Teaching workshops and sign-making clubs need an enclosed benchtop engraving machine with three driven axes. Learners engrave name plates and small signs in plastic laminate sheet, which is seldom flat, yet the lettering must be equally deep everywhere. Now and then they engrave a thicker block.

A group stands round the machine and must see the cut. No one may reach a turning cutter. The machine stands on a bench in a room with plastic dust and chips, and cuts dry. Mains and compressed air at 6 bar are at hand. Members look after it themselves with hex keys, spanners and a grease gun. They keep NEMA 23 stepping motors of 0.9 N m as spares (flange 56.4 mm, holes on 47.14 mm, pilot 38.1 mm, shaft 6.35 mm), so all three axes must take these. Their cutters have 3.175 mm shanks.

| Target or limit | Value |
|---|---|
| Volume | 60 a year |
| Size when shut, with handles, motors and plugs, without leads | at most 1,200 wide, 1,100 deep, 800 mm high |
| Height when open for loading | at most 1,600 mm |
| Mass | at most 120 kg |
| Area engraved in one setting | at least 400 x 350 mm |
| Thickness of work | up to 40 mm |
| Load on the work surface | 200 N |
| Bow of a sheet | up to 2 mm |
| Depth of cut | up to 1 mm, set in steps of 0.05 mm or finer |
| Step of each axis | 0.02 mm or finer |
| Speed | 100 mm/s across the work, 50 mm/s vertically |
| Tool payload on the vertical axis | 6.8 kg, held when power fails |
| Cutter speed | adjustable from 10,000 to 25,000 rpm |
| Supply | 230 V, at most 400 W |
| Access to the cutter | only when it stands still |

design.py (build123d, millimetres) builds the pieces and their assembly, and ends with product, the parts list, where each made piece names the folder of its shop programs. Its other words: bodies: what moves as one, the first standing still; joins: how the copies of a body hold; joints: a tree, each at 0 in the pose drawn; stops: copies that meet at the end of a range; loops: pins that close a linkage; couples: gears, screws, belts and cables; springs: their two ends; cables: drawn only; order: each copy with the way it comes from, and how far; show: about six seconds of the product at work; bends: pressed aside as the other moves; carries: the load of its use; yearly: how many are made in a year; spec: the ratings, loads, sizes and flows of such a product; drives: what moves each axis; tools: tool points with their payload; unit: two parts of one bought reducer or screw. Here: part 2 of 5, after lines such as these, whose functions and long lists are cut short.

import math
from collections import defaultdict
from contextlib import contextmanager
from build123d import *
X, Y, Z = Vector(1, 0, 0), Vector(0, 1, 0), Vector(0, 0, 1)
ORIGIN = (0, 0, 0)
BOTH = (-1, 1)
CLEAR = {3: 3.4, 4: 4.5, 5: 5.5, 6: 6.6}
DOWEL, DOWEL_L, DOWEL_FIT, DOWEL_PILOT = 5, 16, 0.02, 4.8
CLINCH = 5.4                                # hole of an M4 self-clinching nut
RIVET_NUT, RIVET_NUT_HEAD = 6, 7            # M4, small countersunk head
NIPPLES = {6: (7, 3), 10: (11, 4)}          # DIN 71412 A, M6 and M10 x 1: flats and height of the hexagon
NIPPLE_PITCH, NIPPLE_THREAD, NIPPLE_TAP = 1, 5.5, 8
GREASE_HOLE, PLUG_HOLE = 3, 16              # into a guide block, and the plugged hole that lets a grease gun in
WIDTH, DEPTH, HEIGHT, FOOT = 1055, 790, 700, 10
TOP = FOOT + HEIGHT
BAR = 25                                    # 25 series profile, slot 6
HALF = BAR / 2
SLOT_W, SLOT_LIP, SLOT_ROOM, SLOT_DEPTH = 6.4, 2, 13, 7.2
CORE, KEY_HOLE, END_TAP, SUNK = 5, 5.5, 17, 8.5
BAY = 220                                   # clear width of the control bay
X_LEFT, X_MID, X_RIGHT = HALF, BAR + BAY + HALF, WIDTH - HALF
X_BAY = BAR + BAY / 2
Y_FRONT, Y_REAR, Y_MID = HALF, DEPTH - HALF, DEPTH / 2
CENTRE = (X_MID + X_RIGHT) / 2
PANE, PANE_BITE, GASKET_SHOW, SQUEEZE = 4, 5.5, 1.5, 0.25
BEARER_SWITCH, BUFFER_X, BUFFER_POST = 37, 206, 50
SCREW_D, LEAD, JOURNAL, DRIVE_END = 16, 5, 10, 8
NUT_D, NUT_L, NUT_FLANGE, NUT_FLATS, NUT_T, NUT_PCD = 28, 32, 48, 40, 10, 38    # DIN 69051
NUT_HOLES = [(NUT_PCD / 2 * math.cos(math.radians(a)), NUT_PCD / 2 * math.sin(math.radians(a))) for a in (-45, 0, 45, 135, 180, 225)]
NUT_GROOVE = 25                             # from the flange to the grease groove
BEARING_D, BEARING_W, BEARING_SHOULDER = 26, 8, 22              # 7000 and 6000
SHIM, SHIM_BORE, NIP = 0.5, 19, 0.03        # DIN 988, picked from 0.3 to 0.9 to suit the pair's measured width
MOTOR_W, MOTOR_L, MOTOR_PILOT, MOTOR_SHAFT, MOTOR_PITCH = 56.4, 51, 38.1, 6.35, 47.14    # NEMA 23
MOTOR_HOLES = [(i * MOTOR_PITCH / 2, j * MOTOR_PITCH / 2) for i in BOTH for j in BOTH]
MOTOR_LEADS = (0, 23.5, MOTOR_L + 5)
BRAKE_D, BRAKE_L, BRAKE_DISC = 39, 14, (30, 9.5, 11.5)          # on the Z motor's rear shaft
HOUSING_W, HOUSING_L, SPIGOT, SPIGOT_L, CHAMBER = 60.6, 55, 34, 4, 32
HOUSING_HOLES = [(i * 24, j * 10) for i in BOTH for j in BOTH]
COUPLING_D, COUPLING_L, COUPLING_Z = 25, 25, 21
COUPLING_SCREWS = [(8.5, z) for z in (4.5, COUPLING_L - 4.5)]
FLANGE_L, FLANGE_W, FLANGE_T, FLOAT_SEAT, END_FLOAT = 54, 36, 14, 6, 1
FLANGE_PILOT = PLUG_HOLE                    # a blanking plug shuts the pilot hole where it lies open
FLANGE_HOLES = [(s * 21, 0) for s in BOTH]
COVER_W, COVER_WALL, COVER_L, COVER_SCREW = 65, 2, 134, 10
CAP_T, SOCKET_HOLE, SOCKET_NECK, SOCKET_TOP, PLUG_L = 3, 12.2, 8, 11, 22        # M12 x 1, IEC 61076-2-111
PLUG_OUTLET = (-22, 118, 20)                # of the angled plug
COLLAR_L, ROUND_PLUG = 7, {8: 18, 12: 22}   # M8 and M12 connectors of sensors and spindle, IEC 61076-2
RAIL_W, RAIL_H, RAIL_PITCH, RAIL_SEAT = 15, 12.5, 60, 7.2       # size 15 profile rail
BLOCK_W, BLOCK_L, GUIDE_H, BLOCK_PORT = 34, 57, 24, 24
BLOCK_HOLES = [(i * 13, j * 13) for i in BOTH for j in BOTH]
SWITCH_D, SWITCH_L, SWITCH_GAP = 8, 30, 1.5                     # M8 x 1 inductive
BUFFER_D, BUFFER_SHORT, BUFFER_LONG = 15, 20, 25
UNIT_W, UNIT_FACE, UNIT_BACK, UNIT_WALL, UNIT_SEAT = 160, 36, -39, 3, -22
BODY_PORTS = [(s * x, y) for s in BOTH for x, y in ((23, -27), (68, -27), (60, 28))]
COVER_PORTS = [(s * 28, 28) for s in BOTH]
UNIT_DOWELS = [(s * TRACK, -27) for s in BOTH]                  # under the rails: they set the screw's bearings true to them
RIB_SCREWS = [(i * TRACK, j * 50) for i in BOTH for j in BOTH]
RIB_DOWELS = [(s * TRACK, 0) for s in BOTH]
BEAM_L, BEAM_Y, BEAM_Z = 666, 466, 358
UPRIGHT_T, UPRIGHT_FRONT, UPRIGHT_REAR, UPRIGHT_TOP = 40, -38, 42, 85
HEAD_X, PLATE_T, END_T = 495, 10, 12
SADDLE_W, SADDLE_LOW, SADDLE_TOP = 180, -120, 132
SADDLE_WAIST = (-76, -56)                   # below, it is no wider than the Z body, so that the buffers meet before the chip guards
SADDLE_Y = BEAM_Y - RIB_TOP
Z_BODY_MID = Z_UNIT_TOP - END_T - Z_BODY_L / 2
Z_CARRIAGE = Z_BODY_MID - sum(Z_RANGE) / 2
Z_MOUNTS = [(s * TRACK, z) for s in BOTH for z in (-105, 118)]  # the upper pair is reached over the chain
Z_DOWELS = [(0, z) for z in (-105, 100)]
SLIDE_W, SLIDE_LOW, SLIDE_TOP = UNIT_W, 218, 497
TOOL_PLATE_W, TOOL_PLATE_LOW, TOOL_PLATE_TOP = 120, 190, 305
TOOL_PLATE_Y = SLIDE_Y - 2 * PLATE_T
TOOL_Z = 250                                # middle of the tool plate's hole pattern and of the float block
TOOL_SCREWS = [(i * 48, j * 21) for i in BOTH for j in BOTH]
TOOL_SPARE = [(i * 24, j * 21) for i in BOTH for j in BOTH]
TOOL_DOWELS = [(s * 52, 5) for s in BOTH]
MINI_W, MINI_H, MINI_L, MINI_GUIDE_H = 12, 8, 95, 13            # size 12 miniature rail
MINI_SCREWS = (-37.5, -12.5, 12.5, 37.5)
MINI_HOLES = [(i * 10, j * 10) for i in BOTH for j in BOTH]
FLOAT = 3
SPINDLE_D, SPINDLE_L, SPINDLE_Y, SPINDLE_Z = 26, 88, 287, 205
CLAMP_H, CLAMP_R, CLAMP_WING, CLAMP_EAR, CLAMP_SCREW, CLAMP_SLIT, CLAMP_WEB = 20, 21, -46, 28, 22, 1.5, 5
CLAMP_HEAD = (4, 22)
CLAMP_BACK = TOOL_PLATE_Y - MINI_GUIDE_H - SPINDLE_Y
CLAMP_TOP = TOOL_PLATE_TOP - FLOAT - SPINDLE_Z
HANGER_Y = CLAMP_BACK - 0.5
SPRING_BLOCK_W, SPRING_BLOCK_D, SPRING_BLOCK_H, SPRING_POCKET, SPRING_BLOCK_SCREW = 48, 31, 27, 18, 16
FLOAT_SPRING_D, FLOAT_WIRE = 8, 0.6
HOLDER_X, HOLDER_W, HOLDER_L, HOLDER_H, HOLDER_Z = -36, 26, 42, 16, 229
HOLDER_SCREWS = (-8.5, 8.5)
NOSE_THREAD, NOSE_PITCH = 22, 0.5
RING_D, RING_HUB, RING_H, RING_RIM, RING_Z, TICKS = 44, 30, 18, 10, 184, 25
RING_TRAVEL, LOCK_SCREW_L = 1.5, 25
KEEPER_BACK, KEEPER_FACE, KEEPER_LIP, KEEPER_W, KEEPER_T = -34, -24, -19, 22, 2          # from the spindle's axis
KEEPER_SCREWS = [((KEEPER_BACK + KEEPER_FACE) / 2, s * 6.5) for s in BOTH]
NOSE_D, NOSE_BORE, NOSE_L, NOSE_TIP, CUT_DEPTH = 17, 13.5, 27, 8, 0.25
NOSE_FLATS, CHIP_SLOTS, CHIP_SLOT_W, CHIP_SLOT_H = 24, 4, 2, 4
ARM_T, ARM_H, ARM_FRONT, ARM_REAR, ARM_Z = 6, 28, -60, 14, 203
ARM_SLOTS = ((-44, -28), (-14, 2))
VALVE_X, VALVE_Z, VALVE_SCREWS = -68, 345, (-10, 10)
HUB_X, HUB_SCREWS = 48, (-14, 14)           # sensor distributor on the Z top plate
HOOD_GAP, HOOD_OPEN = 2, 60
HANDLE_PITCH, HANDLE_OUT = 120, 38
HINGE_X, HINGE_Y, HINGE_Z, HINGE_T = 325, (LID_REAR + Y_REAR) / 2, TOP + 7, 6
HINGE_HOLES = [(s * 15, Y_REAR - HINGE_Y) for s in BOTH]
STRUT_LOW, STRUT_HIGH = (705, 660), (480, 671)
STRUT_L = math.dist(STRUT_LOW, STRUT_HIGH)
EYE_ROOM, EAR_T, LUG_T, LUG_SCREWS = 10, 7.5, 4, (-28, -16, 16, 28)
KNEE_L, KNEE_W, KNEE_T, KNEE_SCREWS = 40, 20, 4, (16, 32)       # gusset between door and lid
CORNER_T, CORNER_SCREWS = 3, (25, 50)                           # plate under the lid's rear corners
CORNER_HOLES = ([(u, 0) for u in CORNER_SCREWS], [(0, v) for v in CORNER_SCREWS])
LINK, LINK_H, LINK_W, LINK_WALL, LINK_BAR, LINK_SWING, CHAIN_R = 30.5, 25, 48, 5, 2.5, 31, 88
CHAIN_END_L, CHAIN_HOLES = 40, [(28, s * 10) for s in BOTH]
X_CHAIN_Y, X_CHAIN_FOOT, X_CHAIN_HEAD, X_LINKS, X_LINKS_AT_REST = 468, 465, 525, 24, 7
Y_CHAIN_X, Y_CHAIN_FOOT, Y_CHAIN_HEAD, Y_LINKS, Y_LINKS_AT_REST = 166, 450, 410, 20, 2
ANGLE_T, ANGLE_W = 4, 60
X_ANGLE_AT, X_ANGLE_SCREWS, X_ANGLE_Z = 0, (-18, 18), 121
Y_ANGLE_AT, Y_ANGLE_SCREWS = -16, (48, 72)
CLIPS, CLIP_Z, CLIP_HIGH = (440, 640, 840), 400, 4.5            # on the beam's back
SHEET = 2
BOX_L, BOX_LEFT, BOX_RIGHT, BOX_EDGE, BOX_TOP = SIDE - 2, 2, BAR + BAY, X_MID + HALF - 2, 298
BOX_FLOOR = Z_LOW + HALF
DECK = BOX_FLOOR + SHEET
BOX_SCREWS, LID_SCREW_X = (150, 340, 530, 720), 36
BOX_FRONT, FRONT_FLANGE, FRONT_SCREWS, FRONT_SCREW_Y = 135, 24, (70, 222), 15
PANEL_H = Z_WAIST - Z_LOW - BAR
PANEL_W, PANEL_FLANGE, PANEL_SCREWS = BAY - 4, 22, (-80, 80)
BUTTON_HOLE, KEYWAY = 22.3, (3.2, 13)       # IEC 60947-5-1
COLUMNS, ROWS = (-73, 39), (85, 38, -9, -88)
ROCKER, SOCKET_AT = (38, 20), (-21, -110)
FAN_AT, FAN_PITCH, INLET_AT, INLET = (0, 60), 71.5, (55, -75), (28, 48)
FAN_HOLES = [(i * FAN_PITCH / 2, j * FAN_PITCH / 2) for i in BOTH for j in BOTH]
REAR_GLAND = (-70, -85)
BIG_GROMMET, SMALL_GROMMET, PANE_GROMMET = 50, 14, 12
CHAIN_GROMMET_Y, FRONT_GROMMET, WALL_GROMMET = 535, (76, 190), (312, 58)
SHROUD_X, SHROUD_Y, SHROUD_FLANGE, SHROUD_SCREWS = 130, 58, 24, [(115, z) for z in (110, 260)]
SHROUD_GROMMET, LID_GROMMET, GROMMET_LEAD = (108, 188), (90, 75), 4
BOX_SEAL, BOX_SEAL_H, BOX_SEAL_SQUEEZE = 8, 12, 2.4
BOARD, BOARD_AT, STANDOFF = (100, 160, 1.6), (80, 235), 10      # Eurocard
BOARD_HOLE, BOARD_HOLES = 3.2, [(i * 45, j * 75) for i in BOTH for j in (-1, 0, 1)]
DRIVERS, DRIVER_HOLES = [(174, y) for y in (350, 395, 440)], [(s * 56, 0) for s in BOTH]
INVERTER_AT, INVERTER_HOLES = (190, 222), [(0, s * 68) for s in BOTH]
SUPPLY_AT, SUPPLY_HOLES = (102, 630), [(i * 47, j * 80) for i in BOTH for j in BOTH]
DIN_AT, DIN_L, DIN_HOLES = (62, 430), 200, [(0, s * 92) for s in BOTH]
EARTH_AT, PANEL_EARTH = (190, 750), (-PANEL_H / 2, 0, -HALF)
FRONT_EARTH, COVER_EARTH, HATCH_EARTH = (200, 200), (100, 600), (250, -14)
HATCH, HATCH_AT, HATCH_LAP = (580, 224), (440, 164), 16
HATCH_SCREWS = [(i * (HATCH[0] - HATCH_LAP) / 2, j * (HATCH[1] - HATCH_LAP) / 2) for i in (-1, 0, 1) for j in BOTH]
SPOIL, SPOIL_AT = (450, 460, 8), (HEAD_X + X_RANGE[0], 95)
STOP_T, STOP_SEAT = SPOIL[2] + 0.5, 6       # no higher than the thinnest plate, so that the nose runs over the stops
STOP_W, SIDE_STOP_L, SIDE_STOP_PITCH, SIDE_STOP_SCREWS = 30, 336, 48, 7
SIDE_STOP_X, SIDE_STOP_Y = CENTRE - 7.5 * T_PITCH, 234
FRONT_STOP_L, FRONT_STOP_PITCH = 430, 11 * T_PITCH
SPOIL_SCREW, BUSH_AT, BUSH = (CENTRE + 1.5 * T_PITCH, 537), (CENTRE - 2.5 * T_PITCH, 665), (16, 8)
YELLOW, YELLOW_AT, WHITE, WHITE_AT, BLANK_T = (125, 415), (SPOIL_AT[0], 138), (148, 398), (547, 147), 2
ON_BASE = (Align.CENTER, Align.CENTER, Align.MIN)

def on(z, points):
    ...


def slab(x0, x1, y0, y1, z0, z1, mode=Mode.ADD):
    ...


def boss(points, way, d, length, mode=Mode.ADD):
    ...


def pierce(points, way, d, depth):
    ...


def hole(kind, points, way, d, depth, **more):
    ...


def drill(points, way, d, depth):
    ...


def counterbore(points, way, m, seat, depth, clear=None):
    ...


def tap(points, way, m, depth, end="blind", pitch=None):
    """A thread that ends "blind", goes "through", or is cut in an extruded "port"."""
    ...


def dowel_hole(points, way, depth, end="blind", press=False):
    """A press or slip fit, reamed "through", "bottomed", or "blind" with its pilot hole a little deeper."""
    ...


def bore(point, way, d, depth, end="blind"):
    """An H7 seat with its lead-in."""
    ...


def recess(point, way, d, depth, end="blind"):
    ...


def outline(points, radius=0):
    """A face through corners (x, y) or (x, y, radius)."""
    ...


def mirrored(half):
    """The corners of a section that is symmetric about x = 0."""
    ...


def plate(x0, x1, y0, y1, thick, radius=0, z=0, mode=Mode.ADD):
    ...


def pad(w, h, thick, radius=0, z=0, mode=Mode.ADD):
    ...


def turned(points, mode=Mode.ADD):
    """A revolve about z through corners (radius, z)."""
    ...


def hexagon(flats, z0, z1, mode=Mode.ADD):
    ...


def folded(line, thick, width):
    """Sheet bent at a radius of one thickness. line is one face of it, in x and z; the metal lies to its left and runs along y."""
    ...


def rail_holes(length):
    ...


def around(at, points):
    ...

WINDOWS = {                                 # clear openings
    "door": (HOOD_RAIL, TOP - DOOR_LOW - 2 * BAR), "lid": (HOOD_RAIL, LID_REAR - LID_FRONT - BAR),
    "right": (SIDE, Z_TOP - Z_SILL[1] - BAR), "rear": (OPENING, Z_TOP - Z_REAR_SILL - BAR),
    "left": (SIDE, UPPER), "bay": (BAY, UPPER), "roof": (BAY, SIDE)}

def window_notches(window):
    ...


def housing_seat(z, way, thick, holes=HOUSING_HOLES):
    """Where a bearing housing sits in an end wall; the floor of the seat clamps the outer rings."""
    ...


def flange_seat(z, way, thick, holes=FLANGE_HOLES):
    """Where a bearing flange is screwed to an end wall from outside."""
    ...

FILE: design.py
def make_bearing_housing():
    nose = 0.2 - SPIGOT_L
    with BuildPart() as p:
        pad(HOUSING_W, HOUSING_W, HOUSING_L, 4)
        boss([ORIGIN], -Z, SPIGOT - 0.04, -nose)
        chamfer(p.edges().sort_by(Axis.Z)[0], 0.3)
        bore((0, 0, nose), Z, BEARING_D, 2 * BEARING_W + SHIM - NIP - 0.2)
        recess((0, 0, nose), Z, BEARING_SHOULDER, 20, "through")
        bore((0, 0, HOUSING_L), -Z, MOTOR_PILOT + 0.05, 2.5)
        recess((0, 0, HOUSING_L), -Z, CHAMBER, 39)
        counterbore(on(HOUSING_L, HOUSING_HOLES), -Z, 4, 25, HOUSING_L)
        tap(on(HOUSING_L, MOTOR_HOLES), -Z, 4, 10)
        drill([(x, HOUSING_W / 2, COUPLING_Z + z) for x, z in COUPLING_SCREWS], -Y, 7, 21)    # reach the coupling's clamp screws
        for s in BOTH:
            tap([(s * HOUSING_W / 2, 0, COVER_SCREW)], X * -s, 3, 8)
    return p.part


def make_bearing_flange():
    with BuildPart() as p:
        pad(FLANGE_L, FLANGE_W, FLANGE_T, 10)
        boss([ORIGIN], -Z, FLANGE_PILOT - 0.04, 3)
        chamfer(p.edges().sort_by(Axis.Z)[0], 0.3)
        bore((0, 0, FLANGE_T), -Z, BEARING_D, FLANGE_T - FLOAT_SEAT + END_FLOAT)
        recess((0, 0, FLANGE_T), -Z, BEARING_SHOULDER, 11.5)
        tap(on(FLANGE_T, FLANGE_HOLES), -Z, 4, FLANGE_T, "through")
    return p.part


def make_motor_cover():
    with BuildPart() as p:
        with BuildSketch():
            RectangleRounded(COVER_W, COVER_W, 2 * COVER_WALL)
            RectangleRounded(COVER_W - 2 * COVER_WALL, COVER_W - 2 * COVER_WALL, COVER_WALL, mode=Mode.SUBTRACT)
        extrude(amount=COVER_L)
        for s in BOTH:
            drill([(s * COVER_W / 2, 0, COVER_SCREW)], X * -s, CLEAR[3], COVER_WALL)
    return p.part


# ---------------------------------------------------------------- Z unit and head

def make_saddle_plate():
    """Joins the X carriage to the Z body; z = PLATE_T is its front face."""
    with BuildPart() as p:
        extrude(outline(mirrored([(UNIT_W / 2, SADDLE_LOW, 4), (UNIT_W / 2, SADDLE_WAIST[0], 10), (SADDLE_W / 2, SADDLE_WAIST[1], 10), (SADDLE_W / 2, SADDLE_TOP, 4)])), PLATE_T)
        counterbore([(z, x, PLATE_T) for x, z in RIB_SCREWS], -Z, 5, 5.5, PLATE_T)
        dowel_hole([(z, x, PLATE_T) for x, z in RIB_DOWELS], -Z, PLATE_T, "through")
        drill([(x, Z_BODY_MID - BEAM_Z + z, PLATE_T) for x, z in Z_MOUNTS], -Z, CLEAR[5], PLATE_T)
        dowel_hole([(x, Z_BODY_MID - BEAM_Z + z, PLATE_T) for x, z in Z_DOWELS], -Z, PLATE_T, "through", press=True)
        tap([(X_ANGLE_AT + x, X_ANGLE_Z, PLATE_T) for x in X_ANGLE_SCREWS], -Z, 4, PLATE_T, "through")
    return p.part


def end_plate():
    plate(-UNIT_W / 2, UNIT_W / 2, UNIT_BACK, UNIT_FACE, END_T, 3)
    counterbore(on(END_T, BODY_PORTS + COVER_PORTS), -Z, 5, 5.5, END_T)
    dowel_hole(on(END_T, UNIT_DOWELS), -Z, END_T, "through")


def make_z_top_plate():
    with BuildPart() as p:
        end_plate()
        housing_seat(END_T, -Z, END_T)
        tap([(HUB_X, y, END_T) for y in HUB_SCREWS], -Z, 4, END_T, "through")
    return p.part


def make_z_bottom_plate():
    with BuildPart() as p:
        end_plate()
        flange_seat(END_T, -Z, END_T)
    return p.part


def make_slide_plate():
    """About the middle of the Z carriage; its tool seat has eight M6 threads."""
    seat = (0, TOOL_Z - Z_CARRIAGE)
    with BuildPart() as p:
        plate(-SLIDE_W / 2, SLIDE_W / 2, SLIDE_LOW - Z_CARRIAGE, SLIDE_TOP - Z_CARRIAGE, PLATE_T, 4)
        counterbore(on(PLATE_T, RIB_SCREWS), -Z, 5, 5.5, PLATE_T)
        dowel_hole(on(PLATE_T, RIB_DOWELS), -Z, PLATE_T, "through")
        dowel_hole(on(PLATE_T, around(seat, TOOL_DOWELS)), -Z, PLATE_T, "through", press=True)
        tap(on(PLATE_T, around(seat, TOOL_SCREWS + TOOL_SPARE)), -Z, 6, PLATE_T, "through")
        tap([(VALVE_X, VALVE_Z - Z_CARRIAGE + z, PLATE_T) for z in VALVE_SCREWS], -Z, 4, PLATE_T, "through")
    return p.part


def make_tool_plate():
    top = TOOL_PLATE_TOP - TOOL_Z
    with BuildPart() as p:
        plate(-TOOL_PLATE_W / 2, TOOL_PLATE_W / 2, TOOL_PLATE_LOW - TOOL_Z, top, PLATE_T, 3)
        counterbore(on(PLATE_T, TOOL_SCREWS), -Z, 6, 6, PLATE_T)
        dowel_hole(on(PLATE_T, TOOL_DOWELS), -Z, PLATE_T, "through")
        tap([(0, y, PLATE_T) for y in MINI_SCREWS], -Z, 3, PLATE_T, "through")
        tap([(HOLDER_X + x, HOLDER_Z + HOLDER_H - 5 - TOOL_Z, PLATE_T) for x in HOLDER_SCREWS], -Z, 4, PLATE_T, "through")
        tap([(s * SPRING_BLOCK_SCREW, top, PLATE_T / 2) for s in BOTH], -Y, 4, 10)
        tap([(TOOL_PLATE_W / 2, ARM_Z - TOOL_Z, PLATE_T / 2)], -X, 5, 12)
    return p.part


CLAMP_RING = [(CLAMP_WING, CLAMP_BACK, 2), (CLAMP_WING, -11, 4), (-CLAMP_R, -11, 7), (-11, -CLAMP_R, 12), (8, -CLAMP_R, 12),
              (15, -14, 7), (CLAMP_EAR, -14, 2), (CLAMP_EAR, CLAMP_BACK, 2)]


TICK_W, TICK_DEPTH, TICK_IN, INDEX_L = 1, 0.3, RING_D / 2 - 3.5, 6


def make_spindle_clamp():
    """A slit ring about the spindle, with a web for the float block and a wing under the touch sensor."""
    web, half = CLAMP_BACK - CLAMP_WEB, 15
    with BuildPart() as p:
        extrude(outline(CLAMP_RING), CLAMP_H)
        extrude(Plane.XZ.offset(-CLAMP_BACK) * outline(mirrored([(half + 8, 0), (half + 8, CLAMP_H), (half, CLAMP_H, 6.5), (half, CLAMP_TOP)])), CLAMP_WEB, dir=-Y)
        slab(-half, half, web, CLAMP_BACK + CLAMP_HEAD[0], CLAMP_TOP - CLAMP_HEAD[1], CLAMP_TOP)
        bore(ORIGIN, Z, SPINDLE_D, CLAMP_H, "through")
        slab(0, CLAMP_EAR, -CLAMP_SLIT / 2, CLAMP_SLIT / 2, 0, CLAMP_H, Mode.SUBTRACT)
        drill([(CLAMP_SCREW, -14, CLAMP_H / 2)], Y, CLEAR[4], 14 - CLAMP_SLIT / 2)
        tap([(CLAMP_SCREW, CLAMP_BACK, CLAMP_H / 2)], -Y, 4, CLAMP_BACK - CLAMP_SLIT / 2, "through")
        drill([(x, CLAMP_BACK, TOOL_Z - SPINDLE_Z + z) for x, z in MINI_HOLES], -Y, CLEAR[3], CLAMP_WEB)
        tap([(0, HANGER_Y, CLAMP_TOP)], -Z, 4, 10)
        tap(on(0, KEEPER_SCREWS), Z, 4, 11)
        with BuildSketch(Plane.XZ.offset(CLAMP_R)):     # the index of the depth ring
            SlotCenterToCenter(2 * INDEX_L, TICK_W, rotation=90)
        extrude(amount=-TICK_DEPTH, mode=Mode.SUBTRACT)
    return p.part


SPRING_SEAT_Y = SPINDLE_Y + HANGER_Y - TOOL_PLATE_Y - PLATE_T / 2


def make_spring_block():
    with BuildPart() as p:
        plate(-SPRING_BLOCK_W / 2, SPRING_BLOCK_W / 2, PLATE_T / 2 - SPRING_BLOCK_D, PLATE_T / 2, SPRING_BLOCK_H, 3)
        drill([(s * SPRING_BLOCK_SCREW, 0, 0) for s in BOTH], Z, CLEAR[4], SPRING_BLOCK_H)
        drill([(0, SPRING_SEAT_Y, 0)], Z, CLEAR[5], SPRING_BLOCK_H)
        hole("seat", [(0, SPRING_SEAT_Y, 0)], Z, FLOAT_SPRING_D + 1, SPRING_POCKET)
    return p.part


def make_sensor_holder():
    with BuildPart() as p:
        slab(-HOLDER_W / 2, HOLDER_W / 2, -HOLDER_L, 0, 0, HOLDER_H)
        tap([(0, SPINDLE_Y - TOOL_PLATE_Y, HOLDER_H)], -Z, SWITCH_D, HOLDER_H, "through", pitch=1)
        drill([(x, 0, HOLDER_H - 5) for x in HOLDER_SCREWS], -Y, CLEAR[4], HOLDER_L)
    return p.part


def make_nozzle_arm():
    with BuildPart() as p:
        plate(ARM_FRONT, ARM_REAR, -ARM_H / 2, ARM_H / 2, ARM_T, 4)
        with BuildSketch():
            for a, b in ARM_SLOTS:
                with Locations(((a + b) / 2, 0)):
                    SlotCenterToCenter(b - a, 6)
        extrude(amount=ARM_T, mode=Mode.SUBTRACT)
    return p.part


RING_STEP = RING_H - RING_RIM
RING_PROFILE = [(RING_HUB / 2 - 0.5, 0), (RING_HUB / 2, 0.5), (RING_HUB / 2, RING_STEP), (RING_D / 2 - 0.5, RING_STEP),
                (RING_D / 2, RING_STEP + 0.5), (RING_D / 2, RING_H - 0.5), (RING_D / 2 - 0.5, RING_H)]


def make_depth_ring():
    """One tick is 0.02 mm of depth."""
    with BuildPart() as p:
        turned([(NOSE_THREAD / 2, 0), *RING_PROFILE, (NOSE_THREAD / 2, RING_H)])
        with BuildSketch(Plane.XY.offset(RING_H)):
            with PolarLocations(TICK_IN + 2.5, TICKS):
                SlotCenterToCenter(5, TICK_W)
        extrude(amount=-TICK_DEPTH, mode=Mode.SUBTRACT)
    return p.part


NOSE_PROFILE = [(NOSE_TIP / 2, -NOSE_L), (NOSE_D / 2, 6 - NOSE_L), (NOSE_D / 2, -3), (13, -3), (13, 0)]
NOSE_SPIGOT, NOSE_RELIEF, NOSE_MOUTH, NOSE_FLOOR = 5.5, 1.5, 4, -18.5


def make_depth_nose():
    thread, root, cone = NOSE_THREAD / 2, NOSE_THREAD / 2 - NOSE_PITCH, (NOSE_BORE - NOSE_MOUTH) / 2 / math.tan(math.radians(59))
    with BuildPart() as p:
        turned([(NOSE_MOUTH / 2, -NOSE_L), *NOSE_PROFILE, (root, 0), (root, NOSE_RELIEF), (thread, NOSE_RELIEF), (thread, NOSE_SPIGOT - NOSE_PITCH),
                (root, NOSE_SPIGOT), (NOSE_BORE / 2, NOSE_SPIGOT), (NOSE_BORE / 2, NOSE_FLOOR), (NOSE_MOUTH / 2, NOSE_FLOOR - cone)])
        drill([(-NOSE_D / 2, 0, NOSE_FLOOR + 3)], X, 5, NOSE_D)     # lets the seal air and dust out
        with BuildSketch(Plane.XY.offset(-NOSE_L)):                 # the jet blows through the foot, however the ring is set
            with PolarLocations(NOSE_D / 4, CHIP_SLOTS):
                Rectangle(NOSE_D / 2, CHIP_SLOT_W)
        extrude(amount=CHIP_SLOT_H, mode=Mode.SUBTRACT)
        for s in BOTH:      # spanner flats
            slab(-NOSE_D, NOSE_D, s * NOSE_FLATS / 2, s * NOSE_D, -NOSE_L, 0, Mode.SUBTRACT)
    return p.part


KEEPER_L = SPINDLE_Z - RING_Z - RING_STEP + RING_TRAVEL + KEEPER_T
KEEPER_LOCK = KEEPER_T + RING_TRAVEL + RING_RIM / 2


def make_ring_keeper():
    """Its lip reaches under the depth ring's rim, so that the ring can't run off its thread. It carries the thumb screw that locks the rim."""
    with BuildPart() as p:
        plate(KEEPER_BACK, KEEPER_LIP, -KEEPER_W / 2, KEEPER_W / 2, KEEPER_L, 2)
        slab(KEEPER_FACE, KEEPER_LIP, -KEEPER_W / 2, KEEPER_W / 2, KEEPER_T, KEEPER_L, Mode.SUBTRACT)
        drill(on(KEEPER_L, KEEPER_SCREWS), -Z, CLEAR[4], KEEPER_L)
        tap([(KEEPER_BACK, 0, KEEPER_LOCK)], X, 3, KEEPER_FACE - KEEPER_BACK, "through")
    return p.part


def tube(outer, inner, length):
    with BuildPart() as p:
        Cylinder(outer / 2, length, align=ON_BASE)
        Hole(inner / 2)
    return p.part


def make_float_spring():
    return tube(FLOAT_SPRING_D, FLOAT_SPRING_D - 2 * FLOAT_WIRE, SPRING_POCKET + FLOAT)


X_ANGLE_TOP = UNIT_W / 2 + 2 * CHAIN_R - X_ANGLE_Z
X_ANGLE_LINE = [(X_CHAIN_Y - SADDLE_Y + LINK_W / 2, X_ANGLE_TOP), (0, X_ANGLE_TOP), (0, -10)]
Y_ANGLE_TOP = BOX_TOP + 2 * CHAIN_R - BEAM_Z
Y_ANGLE_OUT = CENTRE - BEAM_L / 2 - UPRIGHT_T - Y_CHAIN_X
Y_ANGLE_LINE = [(Y_ANGLE_OUT + LINK_W / 2, Y_ANGLE_TOP), (0, Y_ANGLE_TOP), (0, Y_ANGLE_SCREWS[0] - 10)]


def make_x_chain_bracket():
    with BuildPart() as p:
        folded(X_ANGLE_LINE, ANGLE_T, ANGLE_W)
        pierce([(0, y, 0) for y in X_ANGLE_SCREWS], X, CLEAR[4], ANGLE_T)
        pierce([(X_CHAIN_Y - SADDLE_Y + v, HEAD_X + X_ANGLE_AT - X_CHAIN_HEAD + u, X_ANGLE_TOP) for u, v in CHAIN_HOLES], -Z, CLINCH, ANGLE_T)
    return p.part


def make_y_chain_bracket():
    with BuildPart() as p:
        folded(Y_ANGLE_LINE, ANGLE_T, ANGLE_W)
        pierce([(0, Y_ANGLE_AT, z) for z in Y_ANGLE_SCREWS], X, CLEAR[4], ANGLE_T)
        pierce([(Y_ANGLE_OUT + v, BEAM_Y + Y_ANGLE_AT - Y_CHAIN_HEAD - u, Y_ANGLE_TOP) for u, v in CHAIN_HOLES], -Z, CLINCH, ANGLE_T)
    return p.part


# ---------------------------------------------------------------- electrics box

CHASSIS_LINE = [(LID_SCREW_X + 10, BOX_TOP - SHEET), (BOX_LEFT, BOX_TOP - SHEET), (BOX_LEFT, BOX_FLOOR), (BOX_EDGE, BOX_FLOOR)]
BOX_COVER_LINE = [(BOX_EDGE, DECK + SHEET), (BOX_RIGHT, DECK + SHEET), (BOX_RIGHT, BOX_TOP), (BAR + 1, BOX_TOP)]
PANEL_LINE = [(PANEL_H / 2, -PANEL_FLANGE), (PANEL_H / 2, SHEET), (-PANEL_H / 2, SHEET), (-PANEL_H / 2, -PANEL_FLANGE)]
BOX_FRONT_LINE = [(FRONT_FLANGE, BOX_TOP - SHEET), (0, BOX_TOP - SHEET), (0, DECK + SHEET), (-FRONT_FLANGE, DECK + SHEET)]
SHROUD_LINE = [(X_MID + SHEET / 2, BAR - 5), (X_MID + SHEET / 2, SHROUD_Y), (SHROUD_X, SHROUD_Y), (SHROUD_X, BOX_FRONT), (SHROUD_X - SHROUD_FLANGE, BOX_FRONT)]
SHROUD_H, SHROUD_Z = BOX_TOP - SHEET - DECK, (BOX_TOP - SHEET + DECK) / 2
BOX_MIDDLE, BOX_INSIDE = (BOX_LEFT + BOX_RIGHT) / 2, BOX_RIGHT - BOX_LEFT - 4 * SHEET
FRONT_FEET = [(x, BOX_FRONT - FRONT_SCREW_Y) for x in FRONT_SCREWS]
COVER_SCREWS = [(LID_SCREW_X, y) for y in BOX_SCREWS] + [(x, BOX_FRONT + FRONT_SCREW_Y) for x in FRONT_SCREWS]
DECK_NUTS = ([h for at in DRIVERS for h in around(at, DRIVER_HOLES)] + around(INVERTER_AT, INVERTER_HOLES)
             + around(SUPPLY_AT, SUPPLY_HOLES) + around(DIN_AT, DIN_HOLES) + FRONT_FEET)
CHAIN_NUTS = [(Y_CHAIN_X + v, Y_CHAIN_FOOT + u) for u, v in CHAIN_HOLES]


def in_box(z, points):
    """Places of the cabinet's plan, about the middle of the box's length."""
    return [(x, y - Y_MID, z) for x, y in points]


def make_chassis():
    with BuildPart() as p:
        folded(CHASSIS_LINE, SHEET, BOX_L)
        pierce(in_box(BOX_FLOOR, DECK_NUTS), Z, CLINCH, SHEET)
        pierce(in_box(BOX_FLOOR, around(BOARD_AT, BOARD_HOLES)), Z, 4.2, SHEET)
        pierce(in_box(BOX_FLOOR, [EARTH_AT]), Z, 4, SHEET)
        pierce(in_box(BOX_FLOOR, [(x, y) for x in (X_LEFT, X_MID) for y in BOX_SCREWS]), Z, CLEAR[4], SHEET)
        pierce(in_box(BOX_TOP - SHEET, [(LID_SCREW_X, y) for y in BOX_SCREWS]), -Z, CLINCH, SHEET)
        with BuildSketch(Plane.YZ.offset(BOX_LEFT)):
            with Locations((HATCH_AT[0] - Y_MID, HATCH_AT[1])):
                RectangleRounded(HATCH[0] - 2 * HATCH_LAP, HATCH[1] - 2 * HATCH_LAP, 10)
                with Locations(*HATCH_SCREWS):
                    Circle(CLINCH / 2)
        extrude(amount=SHEET, mode=Mode.SUBTRACT)
    return p.part


def make_service_hatch():
    """In the left wall: board, drivers and supplies are changed through it, and the fan draws its air through the slots."""
    with BuildPart() as p:
        pad(*HATCH, SHEET, 4)
        pierce(on(0, HATCH_SCREWS), Z, 5, SHEET)
        pierce(on(0, [HATCH_EARTH]), Z, 4, SHEET)
        with BuildSketch():
            with Locations((-180, -34)):
                with GridLocations(12, 0, 14, 1):
                    SlotOverall(70, 4, rotation=90)
        extrude(amount=SHEET, mode=Mode.SUBTRACT)
    return p.part


def make_box_cover():
    """Its top runs on to the front as the roof of the panel shroud."""
    roof = [(BAR + 1, BOX_FRONT), (BAR + 1, BAR + 1), (SHROUD_LINE[0][0], BAR + 1), *SHROUD_LINE[1:4]]
    with BuildPart() as p:
        folded(BOX_COVER_LINE, SHEET, BOX_L)
        slab(0, BOX_EDGE, -BOX_L / 2, BOX_FRONT - Y_MID, 0, BOX_TOP, Mode.SUBTRACT)
        extrude(Pos(0, -Y_MID, BOX_TOP - SHEET) * outline(roof), SHEET)
        pierce(in_box(BOX_TOP, [LID_GROMMET]), -Z, SMALL_GROMMET, SHEET)
        pierce(in_box(DECK, [(X_MID, y) for y in BOX_SCREWS]), Z, CLEAR[4], SHEET)
        pierce(in_box(BOX_TOP, COVER_SCREWS), -Z, 5, SHEET)
        pierce(in_box(BOX_TOP, CHAIN_NUTS), -Z, CLINCH, SHEET)
        pierce(in_box(BOX_TOP, [COVER_EARTH]), -Z, 4, SHEET)
        pierce(in_box(BOX_TOP, [(Y_CHAIN_X, CHAIN_GROMMET_Y)]), -Z, BIG_GROMMET, SHEET)
        pierce([(BOX_RIGHT, WALL_GROMMET[0] - Y_MID, WALL_GROMMET[1])], -X, SMALL_GROMMET, SHEET)
    return p.part


def make_box_front():
    """x runs to the rear and y to the left; the notch clears the chassis' top flange."""
    with BuildPart() as p:
        folded(BOX_FRONT_LINE, SHEET, BOX_INSIDE)
        slab(0, FRONT_FLANGE, BOX_MIDDLE - LID_SCREW_X - 12, BOX_INSIDE, BOX_TOP - 8, BOX_TOP, Mode.SUBTRACT)
        pierce([(FRONT_SCREW_Y, BOX_MIDDLE - x, BOX_TOP - SHEET) for x in FRONT_SCREWS], -Z, CLINCH, SHEET)
        pierce([(-FRONT_SCREW_Y, BOX_MIDDLE - x, DECK) for x in FRONT_SCREWS], Z, 5, SHEET)
        pierce([(0, BOX_MIDDLE - FRONT_GROMMET[0], FRONT_GROMMET[1])], X, BIG_GROMMET, SHEET)
        pierce([(0, BOX_MIDDLE - FRONT_EARTH[0], FRONT_EARTH[1])], X, 4, SHEET)
        pierce([(0, BOX_MIDDLE - x, z) for x, z in SHROUD_SCREWS], X, 5, SHEET)
    return p.part


def make_panel_shroud():
    """Walls the backs of the panel's switches off from the work space, from the middle post's slot to the box front. x runs to the right, z to the rear, y down."""
    with BuildPart() as p:
        folded(SHROUD_LINE, SHEET, SHROUD_H)
        slab(0, SHROUD_X, SHROUD_H / 2 - SHEET, SHROUD_H / 2, BOX_FRONT - FRONT_FLANGE - 0.5, BOX_FRONT, Mode.SUBTRACT)     # over the box front's foot and its bend
        slab(0, SHROUD_X, SHROUD_H / 2 - 2 * SHEET, SHROUD_H / 2, BOX_FRONT - 3 * SHEET, BOX_FRONT, Mode.SUBTRACT)
        pierce([(x, SHROUD_Z - z, BOX_FRONT) for x, z in SHROUD_SCREWS], -Z, CLINCH, SHEET)
        pierce([(SHROUD_X, SHROUD_Z - SHROUD_GROMMET[1], SHROUD_GROMMET[0])], -X, SMALL_GROMMET, SHEET)
    return p.part


def on_panel(points):
    """Places (to the right, up) on a panel's face, in the piece: its x is up, its y to the left."""
    return [(v, -u, 0) for u, v in points]


def panel():
    folded(PANEL_LINE, SHEET, PANEL_W)
    for s in BOTH:
        pierce([(s * PANEL_H / 2, y, -HALF) for y in PANEL_SCREWS], X * -s, CLEAR[4], SHEET)
    pierce([PANEL_EARTH], X, 4, SHEET)


def panel_window(at, size, radius=1):
    (x, y, _), = on_panel([at])
    plate(x - size[1] / 2, x + size[1] / 2, y - size[0] / 2, y + size[0] / 2, SHEET, radius, mode=Mode.SUBTRACT)


def make_control_panel():
    with BuildPart() as p:
        panel()
        plate(6 - PANEL_H / 2, PANEL_H / 2 - 6, -BAY / 2 - 2, X_BAY, SHEET, 2)
        pierce(on_panel([(u, v) for u in COLUMNS for v in ROWS][1:]), Z, BUTTON_HOLE, SHEET)
        pierce(on_panel([SOCKET_AT]), Z, SOCKET_HOLE, SHEET)
        panel_window((COLUMNS[0], ROWS[0]), ROCKER)
        panel_window((COLUMNS[0], ROWS[3] + KEYWAY[1] / 2), KEYWAY, 0.5)    # keeps the main switch from turning
    return p.part


def make_rear_panel():
    (fan,) = on_panel([FAN_AT])
    with BuildPart() as p:
        panel()
        pierce(on_panel(around(FAN_AT, FAN_HOLES)), Z, CLEAR[4], SHEET)
        pierce(on_panel([REAR_GLAND]), Z, SOCKET_HOLE, SHEET)
        panel_window(INLET_AT, INLET)
        with BuildSketch():
            for k in range(-4, 5):
                with Locations((fan[0] + 7.5 * k, fan[1])):
                    SlotOverall(2 * round(math.sqrt(37 ** 2 - (7.5 * k) ** 2)), 4.5, rotation=90)
        extrude(amount=SHEET, mode=Mode.SUBTRACT)
    return p.part


def make_controller_board():
    with BuildPart() as p:
        pad(*BOARD)
        pierce(on(0, BOARD_HOLES), Z, BOARD_HOLE, BOARD[2])
    return p.part


# ---------------------------------------------------------------- fixtures and work

SIDE_STOP_HOLES = [(k - (SIDE_STOP_SCREWS - 1) / 2) * SIDE_STOP_PITCH for k in range(SIDE_STOP_SCREWS)]


def make_spoil_board():
    with BuildPart() as p:
        Box(*SPOIL, align=Align.MIN)
        drill([(SPOIL_SCREW[0] - SPOIL_AT[0], SPOIL_SCREW[1] - SPOIL_AT[1], SPOIL[2])], -Z, CLEAR[6], SPOIL[2])
    return p.part


def make_side_stop():
    with BuildPart() as p:
        plate(-SIDE_STOP_L / 2, SIDE_STOP_L / 2, SIDE_STOP_X - SPOIL_AT[0], STOP_W / 2, STOP_T)
        drill([(x, 0, STOP_T) for x in SIDE_STOP_HOLES], -Z, CLEAR[6], STOP_T)
    return p.part


def make_front_stop():
    with BuildPart() as p:
        pad(FRONT_STOP_L, STOP_W, STOP_T)
        counterbore([(s * FRONT_STOP_PITCH / 2, 0, STOP_T) for s in BOTH], -Z, 6, STOP_SEAT, STOP_T)
    return p.part

def make_stop_bush():
    r, h = BUSH[0] / 2, BUSH[1]
    with BuildPart() as p:
        turned([(CLEAR[6] / 2, 0), (r, 0), (r, h - 1), (r - 1, h), (CLEAR[6] / 2, h)])
    return p.part


def make_yellow_blank():
    with BuildPart() as p:
        Box(*YELLOW, BLANK_T, align=Align.MIN)
    return p.part


def make_white_blank():
    with BuildPart() as p:
        Box(*WHITE, BLANK_T, align=Align.MIN)
    return p.part


# ---------------------------------------------------------------- bought: fasteners and fittings

def make_cap_screw(m, length):
    head, key = {3: (5.5, 2.5), 4: (7, 3), 5: (8.5, 4), 6: (10, 5)}[m]
    with BuildPart() as p:
        turned([(0, -length), (m / 2 - 0.4, -length), (m / 2, 0.4 - length), (m / 2, 0), (head / 2, 0), (head / 2, 0.9 * m), (head / 2 - 0.1 * m, m), (0, m)])
        hexagon(key, 0.45 * m, m, Mode.SUBTRACT)
    return p.part


def make_button_screw(m, length):
    head, key, high = {3: 5.7, 4: 7.6, 6: 10.5}[m] / 2, {3: 2, 4: 2.5, 6: 4}[m], 0.55 * m
    with BuildPart() as p:
        with BuildSketch(Plane.XZ):
            with BuildLine():
                rest = Polyline((head / 2, high), (0, high), (0, -length), (m / 2 - 0.4, -length), (m / 2, 0.4 - length), (m / 2, 0), (head, 0), (head, 0.15 * high))
                ThreePointArc(rest @ 1, (0.8 * head, 0.6 * high), rest @ 0)
            make_face()
        revolve(axis=Axis.Z)
        hexagon(key, 0.4 * high, high, Mode.SUBTRACT)
    return p.part


def make_shoulder_screw(d, length, m, thread):
    head, high = {5: (9, 4), 8: (13, 5.5)}[d]
    with BuildPart() as p:
        turned([(0, -length - thread), (m / 2, -length - thread), (m / 2, -length), (d / 2 - 0.02, -length), (d / 2 - 0.02, 0), (head / 2, 0), (head / 2, high), (0, high)])
        hexagon(d / 2, high - 2.5, high, Mode.SUBTRACT)
    return p.part


def make_nut(m, flats, thick):
    with BuildPart() as p:
        hexagon(flats, 0, thick)
        Hole(m / 2)
    return p.part


def make_locknut():
    """Slotted, with a polyamide ring."""
    with BuildPart() as p:
        turned([(JOURNAL / 2, 0), (7.5, 0), (9, 1), (9, 5.2), (7.5, 5.2), (7.5, 7.6), (JOURNAL / 2, 7.6)])
        with PolarLocations(9, 4):
            Box(3, 3, 5.2, align=ON_BASE, mode=Mode.SUBTRACT)
    return p.part


def make_rivet_nut():
    """As set, with its bulge behind the beam's wall."""
    r, wall = RIVET_NUT / 2, -UNIT_WALL
    with BuildPart() as p:
        turned([(2.1, 0), (RIVET_NUT_HEAD / 2, 0), (r, r - RIVET_NUT_HEAD / 2), (r, wall), (r + 1, wall), (r + 1, wall - 1), (r, wall - 1), (r, -8.5), (2, -8.5), (2, wall), (2.1, wall)])
    return p.part


def make_buffer_post():
    with BuildPart() as p:
        hexagon(8, 0, BUFFER_POST)
        boss([ORIGIN], -Z, 4, 8)
        pierce([(0, 0, BUFFER_POST)], -Z, 4, 12)
    return p.part


def make_hammer_nut(m, length, width, thick, neck):
    """z = 0 bears under the lips of a slot that runs along x."""
    with BuildPart() as p:
        boss([ORIGIN], -Z, length, thick)
        slab(-width / 2, width / 2, -length, length, -thick, 0, Mode.INTERSECT)
        boss([ORIGIN], Z, width - 0.1, neck)
        Hole(m / 2)
    return p.part


def make_dowel():
    with BuildPart() as p:
        Cylinder(DOWEL / 2, DOWEL_L, align=ON_BASE)
        chamfer(p.edges().filter_by(GeomType.CIRCLE), 0.5)
    return p.part


def make_clinch_nut():
    with BuildPart() as p:
        turned([(2, -0.9), (CLINCH / 2, -0.9), (CLINCH / 2, 0), (3.95, 0), (3.95, 2), (2, 2)])
    return p.part


def make_stud(length):
    with BuildPart() as p:
        Cylinder(2, length, align=ON_BASE)
    return p.part


def make_earth_lug():
    with BuildPart() as p:
        Cylinder(4, 0.8, align=ON_BASE)
        slab(0, 9, -2, 2, 0, 0.8)
        boss([(8, 0, 2.2)], X, 4, 7)
        Hole(2.15)
    return p.part


def make_e_clip():
    with BuildPart() as p:
        Cylinder(7, 0.9, align=ON_BASE)
        Hole(3.5)
        slab(0, 7, -2.9, 2.9, 0, 0.9, Mode.SUBTRACT)
    return p.part


def make_grease_nipple(m):
    """DIN 71412 A."""
    flats, h = NIPPLES[m]
    with BuildPart() as p:
        turned([(0, -NIPPLE_THREAD), (m / 2, -NIPPLE_THREAD), (m / 2, 0), (3.25, 0), (3.25, h), (2.2, h + 1.5), (2.2, h + 2.5),
                (3.25, h + 4), (3.25, h + 5), (2, h + 7), (0, h + 7)])
        hexagon(flats, 0, h)
        pierce([(0, 0, -NIPPLE_THREAD)], Z, 2, NIPPLE_THREAD + h + 7)
    return p.part


def make_screw_plug(m, length=6):
    with BuildPart() as p:
        turned([(0, -length), (m / 2 - 0.6, -length), (m / 2, 0.6 - length), (m / 2, 0), (0, 0)])
        hexagon(m / 2, -length / 2, 0, Mode.SUBTRACT)
    return p.part


def make_lock_screw():
    with BuildPart() as p:
        turned([(0, -LOCK_SCREW_L), (1.5, -LOCK_SCREW_L), (1.5, 0), (5, 0), (5, 4.5), (4.5, 5), (0, 5)])
    return p.part


def make_foot():
    with BuildPart() as p:
        turned([(0, 0), (12, 0), (12, 3), (6, 6), (3, 6), (3, FOOT + 10), (0, FOOT + 10)])
        hexagon(13, 6, FOOT)
    return p.part


def barbed(d, count):
    """A peg with saw-tooth rings, 0.3 over its hole as sold. They are drawn as squeezed in the hole"""
    teeth = [corner for k in range(count) for corner in ((d / 2 + 0.02, -2 * k), (d / 2 + 0.02, -2 * k - 1), (d / 2 - 0.5, -2 * k - 2))]
    turned([(0, 0), *teeth, (0, -2 * count)])


def make_post_cap():
    with BuildPart() as p:
        pad(BAR, BAR, 3, 2)
        chamfer(p.edges().group_by(Axis.Z)[-1], 1)
        barbed(CORE, 4)
    return p.part


def make_plug():
    """Its rubber stem is squeezed in the hole."""
    r = PLUG_HOLE / 2 + SQUEEZE
    with BuildPart() as p:
        turned([(0, -4), (r - 1, -4), (r, -3), (r, 0), (9.5, 0), (8, 1.5), (0, 1.5)])
    return p.part


def make_grommet(d, wall=SHEET, leads=()):
    """leads: x, y and diameter of those that are pushed through its membrane; without them it is open."""
    r = d / 2
    with BuildPart() as p:
        turned([(r - 2, -1.5), (r + 1, -1.5), (r + 1, 0), (r, 0), (r, wall), (r + 2.5, wall), (r + 2, wall + 1.5), (r - 2, wall + 1.5)])
        if leads:
            boss([(0, 0, -1.5)], Z, d - 2, 1.5)
        for x, y, lead in leads:
            pierce([(x, y, -1.5)], Z, lead, 1.5)
    return p.part


def make_box_seal():
    with BuildPart() as p:
        pad(BAY - 2, BOX_SEAL, BOX_SEAL_H)
    return p.part


def make_cable_gland():
    with BuildPart() as p:
        turned([(0, -8), (6, -8), (6, 5.5), (8.4, 5.5), (8.4, 16), (7.9, 17.5), (6, 22), (0, 22)])
        hexagon(15, 0, 3.5)
        Hole(3.3)
    return p.part


def make_cable_clip():
    """Its lead runs along x."""
    with BuildPart() as p:
        pad(16, 16, 1.5, 2)
        slab(-4, 4, -3, 3, 1.5, CLIP_HIGH + 2)
        pierce([(-4, 0, CLIP_HIGH)], X, 3.2, 8)
        slab(-4, 4, -1.1, 1.1, CLIP_HIGH, CLIP_HIGH + 2, Mode.SUBTRACT)
    return p.part


def make_gasket(window):
    """Glazing channel, run round the edge of a pane, which squeezes its walls by 17%."""
    w, h = WINDOWS[window]
    with BuildPart() as p:
        pad(w + 2 * SLOT_DEPTH, h + 2 * SLOT_DEPTH, SLOT_W, z=-SLOT_W / 2)
        pad(w + 2 * PANE_BITE, h + 2 * PANE_BITE, PANE - 2 * SQUEEZE, z=SQUEEZE - PANE / 2, mode=Mode.SUBTRACT)
        pad(w - 2 * GASKET_SHOW, h - 2 * GASKET_SHOW, SLOT_W, z=-SLOT_W / 2, mode=Mode.SUBTRACT)
        window_notches(window)
    return p.part


def make_hood_bumper():
    with BuildPart() as p:
        boss([ORIGIN], -Z, 10, HOOD_GAP)
    return p.part


def make_handle():
    half = HANDLE_PITCH / 2
    with BuildPart() as p:
        with BuildLine(Plane.XZ) as bow:
            FilletPolyline((-half, 0), (-half, HANDLE_OUT - 7), (half, HANDLE_OUT - 7), (half, 0), radius=18)
        with BuildSketch():
            with Locations((-half, 0)):
                RectangleRounded(15, 21, 6)
        sweep(path=bow.line)
        pierce([(s * half, 0, 0) for s in BOTH], Z, 6, 16)
    return p.part


def make_knee_bracket():
    """A cast angle with two gussets; its legs run along y and down z."""
    rim = [(0, 0), (KNEE_L, 0), (KNEE_L, -KNEE_T), (KNEE_T, -KNEE_L), (0, -KNEE_L)]
    with BuildPart() as p:
        extrude(Plane.YZ * outline(rim), KNEE_W / 2, both=True)
        slab(3 - KNEE_W / 2, KNEE_W / 2 - 3, KNEE_T, KNEE_L, -KNEE_L, -KNEE_T, Mode.SUBTRACT)
        pierce([(0, y, 0) for y in KNEE_SCREWS], -Z, CLEAR[4], KNEE_T)
        pierce([(0, 0, -z) for z in KNEE_SCREWS], Y, CLEAR[4], KNEE_T)
    return p.part


def make_corner_plate():
    half = [(12, -8), (CORNER_SCREWS[1] + 8, -8), (CORNER_SCREWS[1] + 8, 8), (32, 8)]
    with BuildPart() as p:
        extrude(outline(half + [(y, x) for x, y in reversed(half)], 2), CORNER_T)
        pierce(on(0, sum(CORNER_HOLES, [])), Z, CLEAR[4], CORNER_T)
    return p.part


def hinge_leaf(knuckles):
    """About the pin, which runs along x; the leaf lies toward +y."""
    under = TOP - HINGE_Z
    plate(-25, 25, 6.5, 24, HINGE_T, 3, under)
    for x0, x1 in knuckles:
        boss([(x0, 0, 0)], X, 12, x1 - x0)
        slab(x0, x1, 1.5, 10, under, under + HINGE_T)
    pierce(on(under, HINGE_HOLES), Z, CLEAR[4], HINGE_T)


def make_hinge_fixed_leaf():
    with BuildPart() as p:
        hinge_leaf([(-25, -12.2), (12.2, 25)])
        boss([(-25, 0, 0)], X, 5, 50)
    return p.part


def make_hinge_moving_leaf():
    with BuildPart() as p:
        hinge_leaf([(-12, 12)])
        pierce([(-25, 0, 0)], X, 5.1, 50)
    return p.part


def strut_length(angle):
    """Between the eyes of a gas spring, with the hood opened by angle."""
    arm = Vector(STRUT_HIGH[0] - HINGE_Y, STRUT_HIGH[1] - HINGE_Z).rotate(Axis.Z, -angle)
    return math.dist(STRUT_LOW, (HINGE_Y + arm.X, HINGE_Z + arm.Y))


STRUT_STROKE, STRUT_GLAND = strut_length(HOOD_OPEN) - STRUT_L, 137


def strut_eye(z):
    boss([(0.2 - EYE_ROOM / 2, 0, z)], X, 14, EYE_ROOM - 0.4)
    pierce([(-EYE_ROOM, 0, z)], X, 8.1, 2 * EYE_ROOM)


def make_gas_spring_tube():
    with BuildPart() as p:
        turned([(0, 0), (4, 0), (4, 18), (8, 18), (9.5, 20), (9.5, STRUT_GLAND + 14), (8, STRUT_GLAND + 16), (4.05, STRUT_GLAND + 16), (4.05, STRUT_GLAND), (8, STRUT_GLAND), (8, 26), (0, 26)])
        strut_eye(0)
    return p.part


def make_gas_spring_rod(locking=False):
    """locking: with a tube that tips at full length and stands on the spring's body. It is drawn straight"""
    piston = STRUT_GLAND - STRUT_STROKE
    with BuildPart() as p:
        turned([(0, piston - 10), (7.95, piston - 10), (7.95, piston), (4, piston), (4, STRUT_L), (0, STRUT_L)])
        strut_eye(STRUT_L)
        if locking:
            low, high = piston + 17, STRUT_L - 40       # 1 past the spring's body with the hood open, and clear of the lid lug
            turned([(3, high - 4), (3, high), (12, high), (12, low), (10.5, low), (10.5, high - 4)])
    return p.part


# ---------------------------------------------------------------- bought: guides and drives

def rail_section(w, h, play=0):
    w, groove = w / 2 + play, 0.7 * h
    return outline(mirrored([(w, 0), (w, groove - 1.2), (w - 1.2, groove), (w, groove + 1.2), (w, h + play)]))


def make_rail(length):
    """Runs along z and stands on y = 0."""
    with BuildPart() as p:
        extrude(rail_section(RAIL_W, RAIL_H), length / 2, both=True)
        pierce([(0, 0, z) for z in rail_holes(length)], Y, CLEAR[4], RAIL_H)
        pierce([(0, RAIL_SEAT, z) for z in rail_holes(length)], Y, 7.5, RAIL_H)
    return p.part


def make_guide_block():
    with BuildPart() as p:
        slab(-BLOCK_W / 2, BLOCK_W / 2, 4.5, GUIDE_H, -20, 20)
        slab(0.5 - BLOCK_W / 2, BLOCK_W / 2 - 0.5, 4.5, GUIDE_H - 1, -BLOCK_L / 2, BLOCK_L / 2)
        extrude(rail_section(RAIL_W, RAIL_H, 0.04), BLOCK_L, both=True, mode=Mode.SUBTRACT)
        pierce([(x, GUIDE_H, z) for x, z in BLOCK_HOLES], -Y, 4, 6.5)
        ports = [(0, GUIDE_H, s * BLOCK_PORT) for s in BOTH]        # top grease ports with their sealing rings
        boss(ports, -Y, 7, 1)
        pierce(ports, -Y, 2, GUIDE_H - RAIL_H)
    return p.part


def make_float_rail():
    with BuildPart() as p:
        extrude(rail_section(MINI_W, MINI_H), MINI_L / 2, both=True)
        pierce([(0, 0, z) for z in MINI_SCREWS], Y, 3.5, MINI_H)
        pierce([(0, 3.5, z) for z in MINI_SCREWS], Y, 6, MINI_H)
    return p.part


def make_float_block():
    with BuildPart() as p:
        slab(-13.5, 13.5, 3, MINI_GUIDE_H, -22.5, 22.5)
        extrude(rail_section(MINI_W, MINI_H, 0.04), MINI_L, both=True, mode=Mode.SUBTRACT)
        pierce([(x, MINI_GUIDE_H, z) for x, z in MINI_HOLES], -Y, 3, 4)
    return p.part


def make_ball_screw(reach):
    """z = 0 is the outer face of the motor's wall."""
    far, r, j = FLOAT_SEAT - reach, SCREW_D / 2, JOURNAL / 2
    with BuildPart() as p:
        turned([(0, far - 2.5), (j - 0.5, far - 2.5), (j, far - 2), (j, far - 0.95), (3.5, far - 0.95), (3.5, far), (j, far), (j, far + BEARING_W),
                (7, far + BEARING_W), (7, far + 11), (r, far + 12), (r, -8), (7, -7), (7, -SPIGOT_L), (j, -SPIGOT_L), (j, 20),
                (DRIVE_END / 2, 20), (DRIVE_END / 2, 30.5), (DRIVE_END / 2 - 0.5, 31), (0, 31)])
    return p.part


def make_ball_nut():
    with BuildPart() as p:
        Cylinder(NUT_FLANGE / 2, NUT_T, align=ON_BASE)
        pad(NUT_FLANGE + 2, NUT_FLATS, NUT_T, mode=Mode.INTERSECT)
        boss([ORIGIN], -Z, NUT_D - 0.03, NUT_L)
        Hole(SCREW_D / 2 + 0.1)
        pierce(on(0, NUT_HOLES), Z, CLEAR[5], NUT_T)
        turned([(NUT_D / 2 - u, v - NUT_GROOVE) for u, v in ((0, -1.5), (0, 1.5), (1, 1.5), (1, -1.5))], Mode.SUBTRACT)
        pierce([(0, 0, -NUT_GROOVE)], Y, 2, NUT_D)
    return p.part


def make_thrust_outer_ring():
    with BuildPart() as p:
        turned([(7.6, 0.5), (10.5, 0.5), (10.5, 0), (BEARING_D / 2, 0), (BEARING_D / 2, BEARING_W), (10.5, BEARING_W), (10.5, BEARING_W - 0.5), (7.6, BEARING_W - 0.5)])
    return p.part


def make_coupling():
    r = COUPLING_D / 2
    with BuildPart() as p:
        turned([(DRIVE_END / 2, 0), (r, 0), (r, 9), (r - 2, 9), (r - 2, 16), (r, 16), (r, COUPLING_L), (MOTOR_SHAFT / 2, COUPLING_L), (MOTOR_SHAFT / 2, 12), (DRIVE_END / 2, 12)])
        for x, z in COUPLING_SCREWS:
            slab(0, r, -0.5, 0.5, z - 4.5, z + 4.5, Mode.SUBTRACT)
            pierce([(x, 3.5, z)], Y, 6, r)
            pierce([(x, 0, z)], Y, CLEAR[3], r)
            pierce([(x, 0, z)], -Y, 3, r)
    return p.part


def make_stepper(rear_shaft=False):
    """Its flange lies on z = 0 and its shaft points to -z."""
    with BuildPart() as p:
        pad(MOTOR_W, MOTOR_W, MOTOR_L, 4)
        with BuildSketch(Plane.XY.offset(5)):
            with GridLocations(MOTOR_W, MOTOR_W, 2, 2):
                RectangleRounded(19, 19, 4.5)
        extrude(amount=MOTOR_L, mode=Mode.SUBTRACT)
        boss([ORIGIN], -Z, MOTOR_PILOT, 1.6)
        pierce(on(0, MOTOR_HOLES), Z, 5, 5)
        plate(-8, 8, MOTOR_LEADS[1] - 3.5, MOTOR_LEADS[1] + 3.5, MOTOR_LEADS[2] - MOTOR_L, 1, MOTOR_L)
        turned([(0, -2), (3.25, -2), (3.25, 9.8), (15.2, 9.8), (15.2, 44.2), (0, 44.2)], Mode.SUBTRACT)
        if rear_shaft:
            Hole(3.25)
    return p.part


def make_stepper_rotor(rear_shaft=False):
    d, low, high = BRAKE_DISC
    with BuildPart() as p:
        turned([(0, -21), (MOTOR_SHAFT / 2, -21), (MOTOR_SHAFT / 2, 10), (15, 10), (15, 44), (0, 44)])
        if rear_shaft:
            boss([ORIGIN], Z, MOTOR_SHAFT, MOTOR_L + high)
            boss([(0, 0, MOTOR_L + low)], Z, d, high - low)
    return p.part


def make_z_brake():
    """Springs clamp the rotor's disc until the coil lifts them."""
    d, low, high = BRAKE_DISC
    with BuildPart() as p:
        turned([(4, 0), (BRAKE_D / 2, 0), (BRAKE_D / 2, BRAKE_L), (0, BRAKE_L), (0, high + 0.1), (d / 2 + 1, high + 0.1), (d / 2 + 1, low - 0.1), (4, low - 0.1)])
    return p.part


def make_motor_cap():
    """Its three ribs, 0.5 over the tube as sold, are drawn as squeezed in it"""
    inner = COVER_W - 2 * COVER_WALL
    with BuildPart() as p:
        pad(COVER_W, COVER_W, CAP_T, 2 * COVER_WALL)
        chamfer(p.edges().group_by(Axis.Z)[-1], 1)
        pad(inner - 2, inner - 2, 9, COVER_WALL, -9)
        for z in (-3, -5.5, -8):
            pad(inner + 0.04, inner + 0.04, 1.2, COVER_WALL, z)
        pad(inner - 6, inner - 6, 9, 1, -9, Mode.SUBTRACT)
        Hole(SOCKET_HOLE / 2)
    return p.part


SOCKET_PINS = [(2.5 * math.sin(k * math.pi / 3), 2.5 * math.cos(k * math.pi / 3), 3) for k in range(6)]


def make_motor_socket():
    """Four pins for the windings, two for a brake and a key inside a threaded collar."""
    with BuildPart() as p:
        turned([(0, -SOCKET_NECK), (6, -SOCKET_NECK), (6, 0), (8.5, 0), (8.5, 3), (6, 3), (6, SOCKET_TOP), (4.2, SOCKET_TOP), (4.2, 3), (0, 3)])
        boss(SOCKET_PINS, Z, 1.5, 6)
        slab(3.3, 4.5, -0.6, 0.6, 3, SOCKET_TOP)
    return p.part


def plug_face():
    turned([(0, 4), (4.1, 4), (4.1, SOCKET_TOP), (6, SOCKET_TOP), (6, 4), (9, 4), (9, 14), (0, 14)])
    pierce(SOCKET_PINS, Z, 1.5, 7)
    slab(3.2, 4.5, -0.7, 0.7, 3, SOCKET_TOP, Mode.SUBTRACT)


def make_motor_plug():
    with BuildPart() as p:
        plug_face()
        turned([(0, 14), (7.5, 14), (5, PLUG_L), (0, PLUG_L)])
    return p.part


def make_angled_motor_plug():
    x, y, z = PLUG_OUTLET
    with BuildPart() as p:
        plug_face()
        plate(-11, 11, -11, 45, 18, 5, SOCKET_TOP + 1)
        boss([(0, 40, z)], Y, 21, y - 30)
        boss([(0, y, z)], -X, 12, -x)
    return p.part


def round_socket(place, m):
    """The threaded collar of an M8 or M12 connector, with its key. The pins aren't drawn"""
    with BuildPart(mode=Mode.PRIVATE) as collar:
        turned([(0, 0), (m / 2, 0), (m / 2, COLLAR_L), (m / 2 - 1.2, COLLAR_L), (m / 2 - 1.2, 2), (0, 2)])
        slab(m / 2 - 2, m / 2 - 1, -0.5, 0.5, 2, COLLAR_L)
    add(place * collar.part)


def make_round_plug(m):
    r = m / 2
    with BuildPart() as p:
        turned([(0, 2.2), (r - 1.3, 2.2), (r - 1.3, COLLAR_L), (r, COLLAR_L), (r, 1), (r + 1.5, 1), (r + 1.5, 11), (r - 1, ROUND_PLUG[m]), (0, ROUND_PLUG[m])])
        slab(r - 2.1, r - 1, -0.6, 0.6, 2, COLLAR_L, Mode.SUBTRACT)
    return p.part


def make_limit_switch():
    """Its sensing face lies on z = 0."""
    with BuildPart() as p:
        Cylinder(SWITCH_D / 2, SWITCH_L, align=ON_BASE)
        round_socket(Pos(0, 0, SWITCH_L), SWITCH_D)
    return p.part


def make_buffer(length):
    with BuildPart() as p:
        turned([(0, -10), (2, -10), (2, 0), (BUFFER_D / 2, 0), (BUFFER_D / 2, length, 1.5), (0, length)])
    return p.part
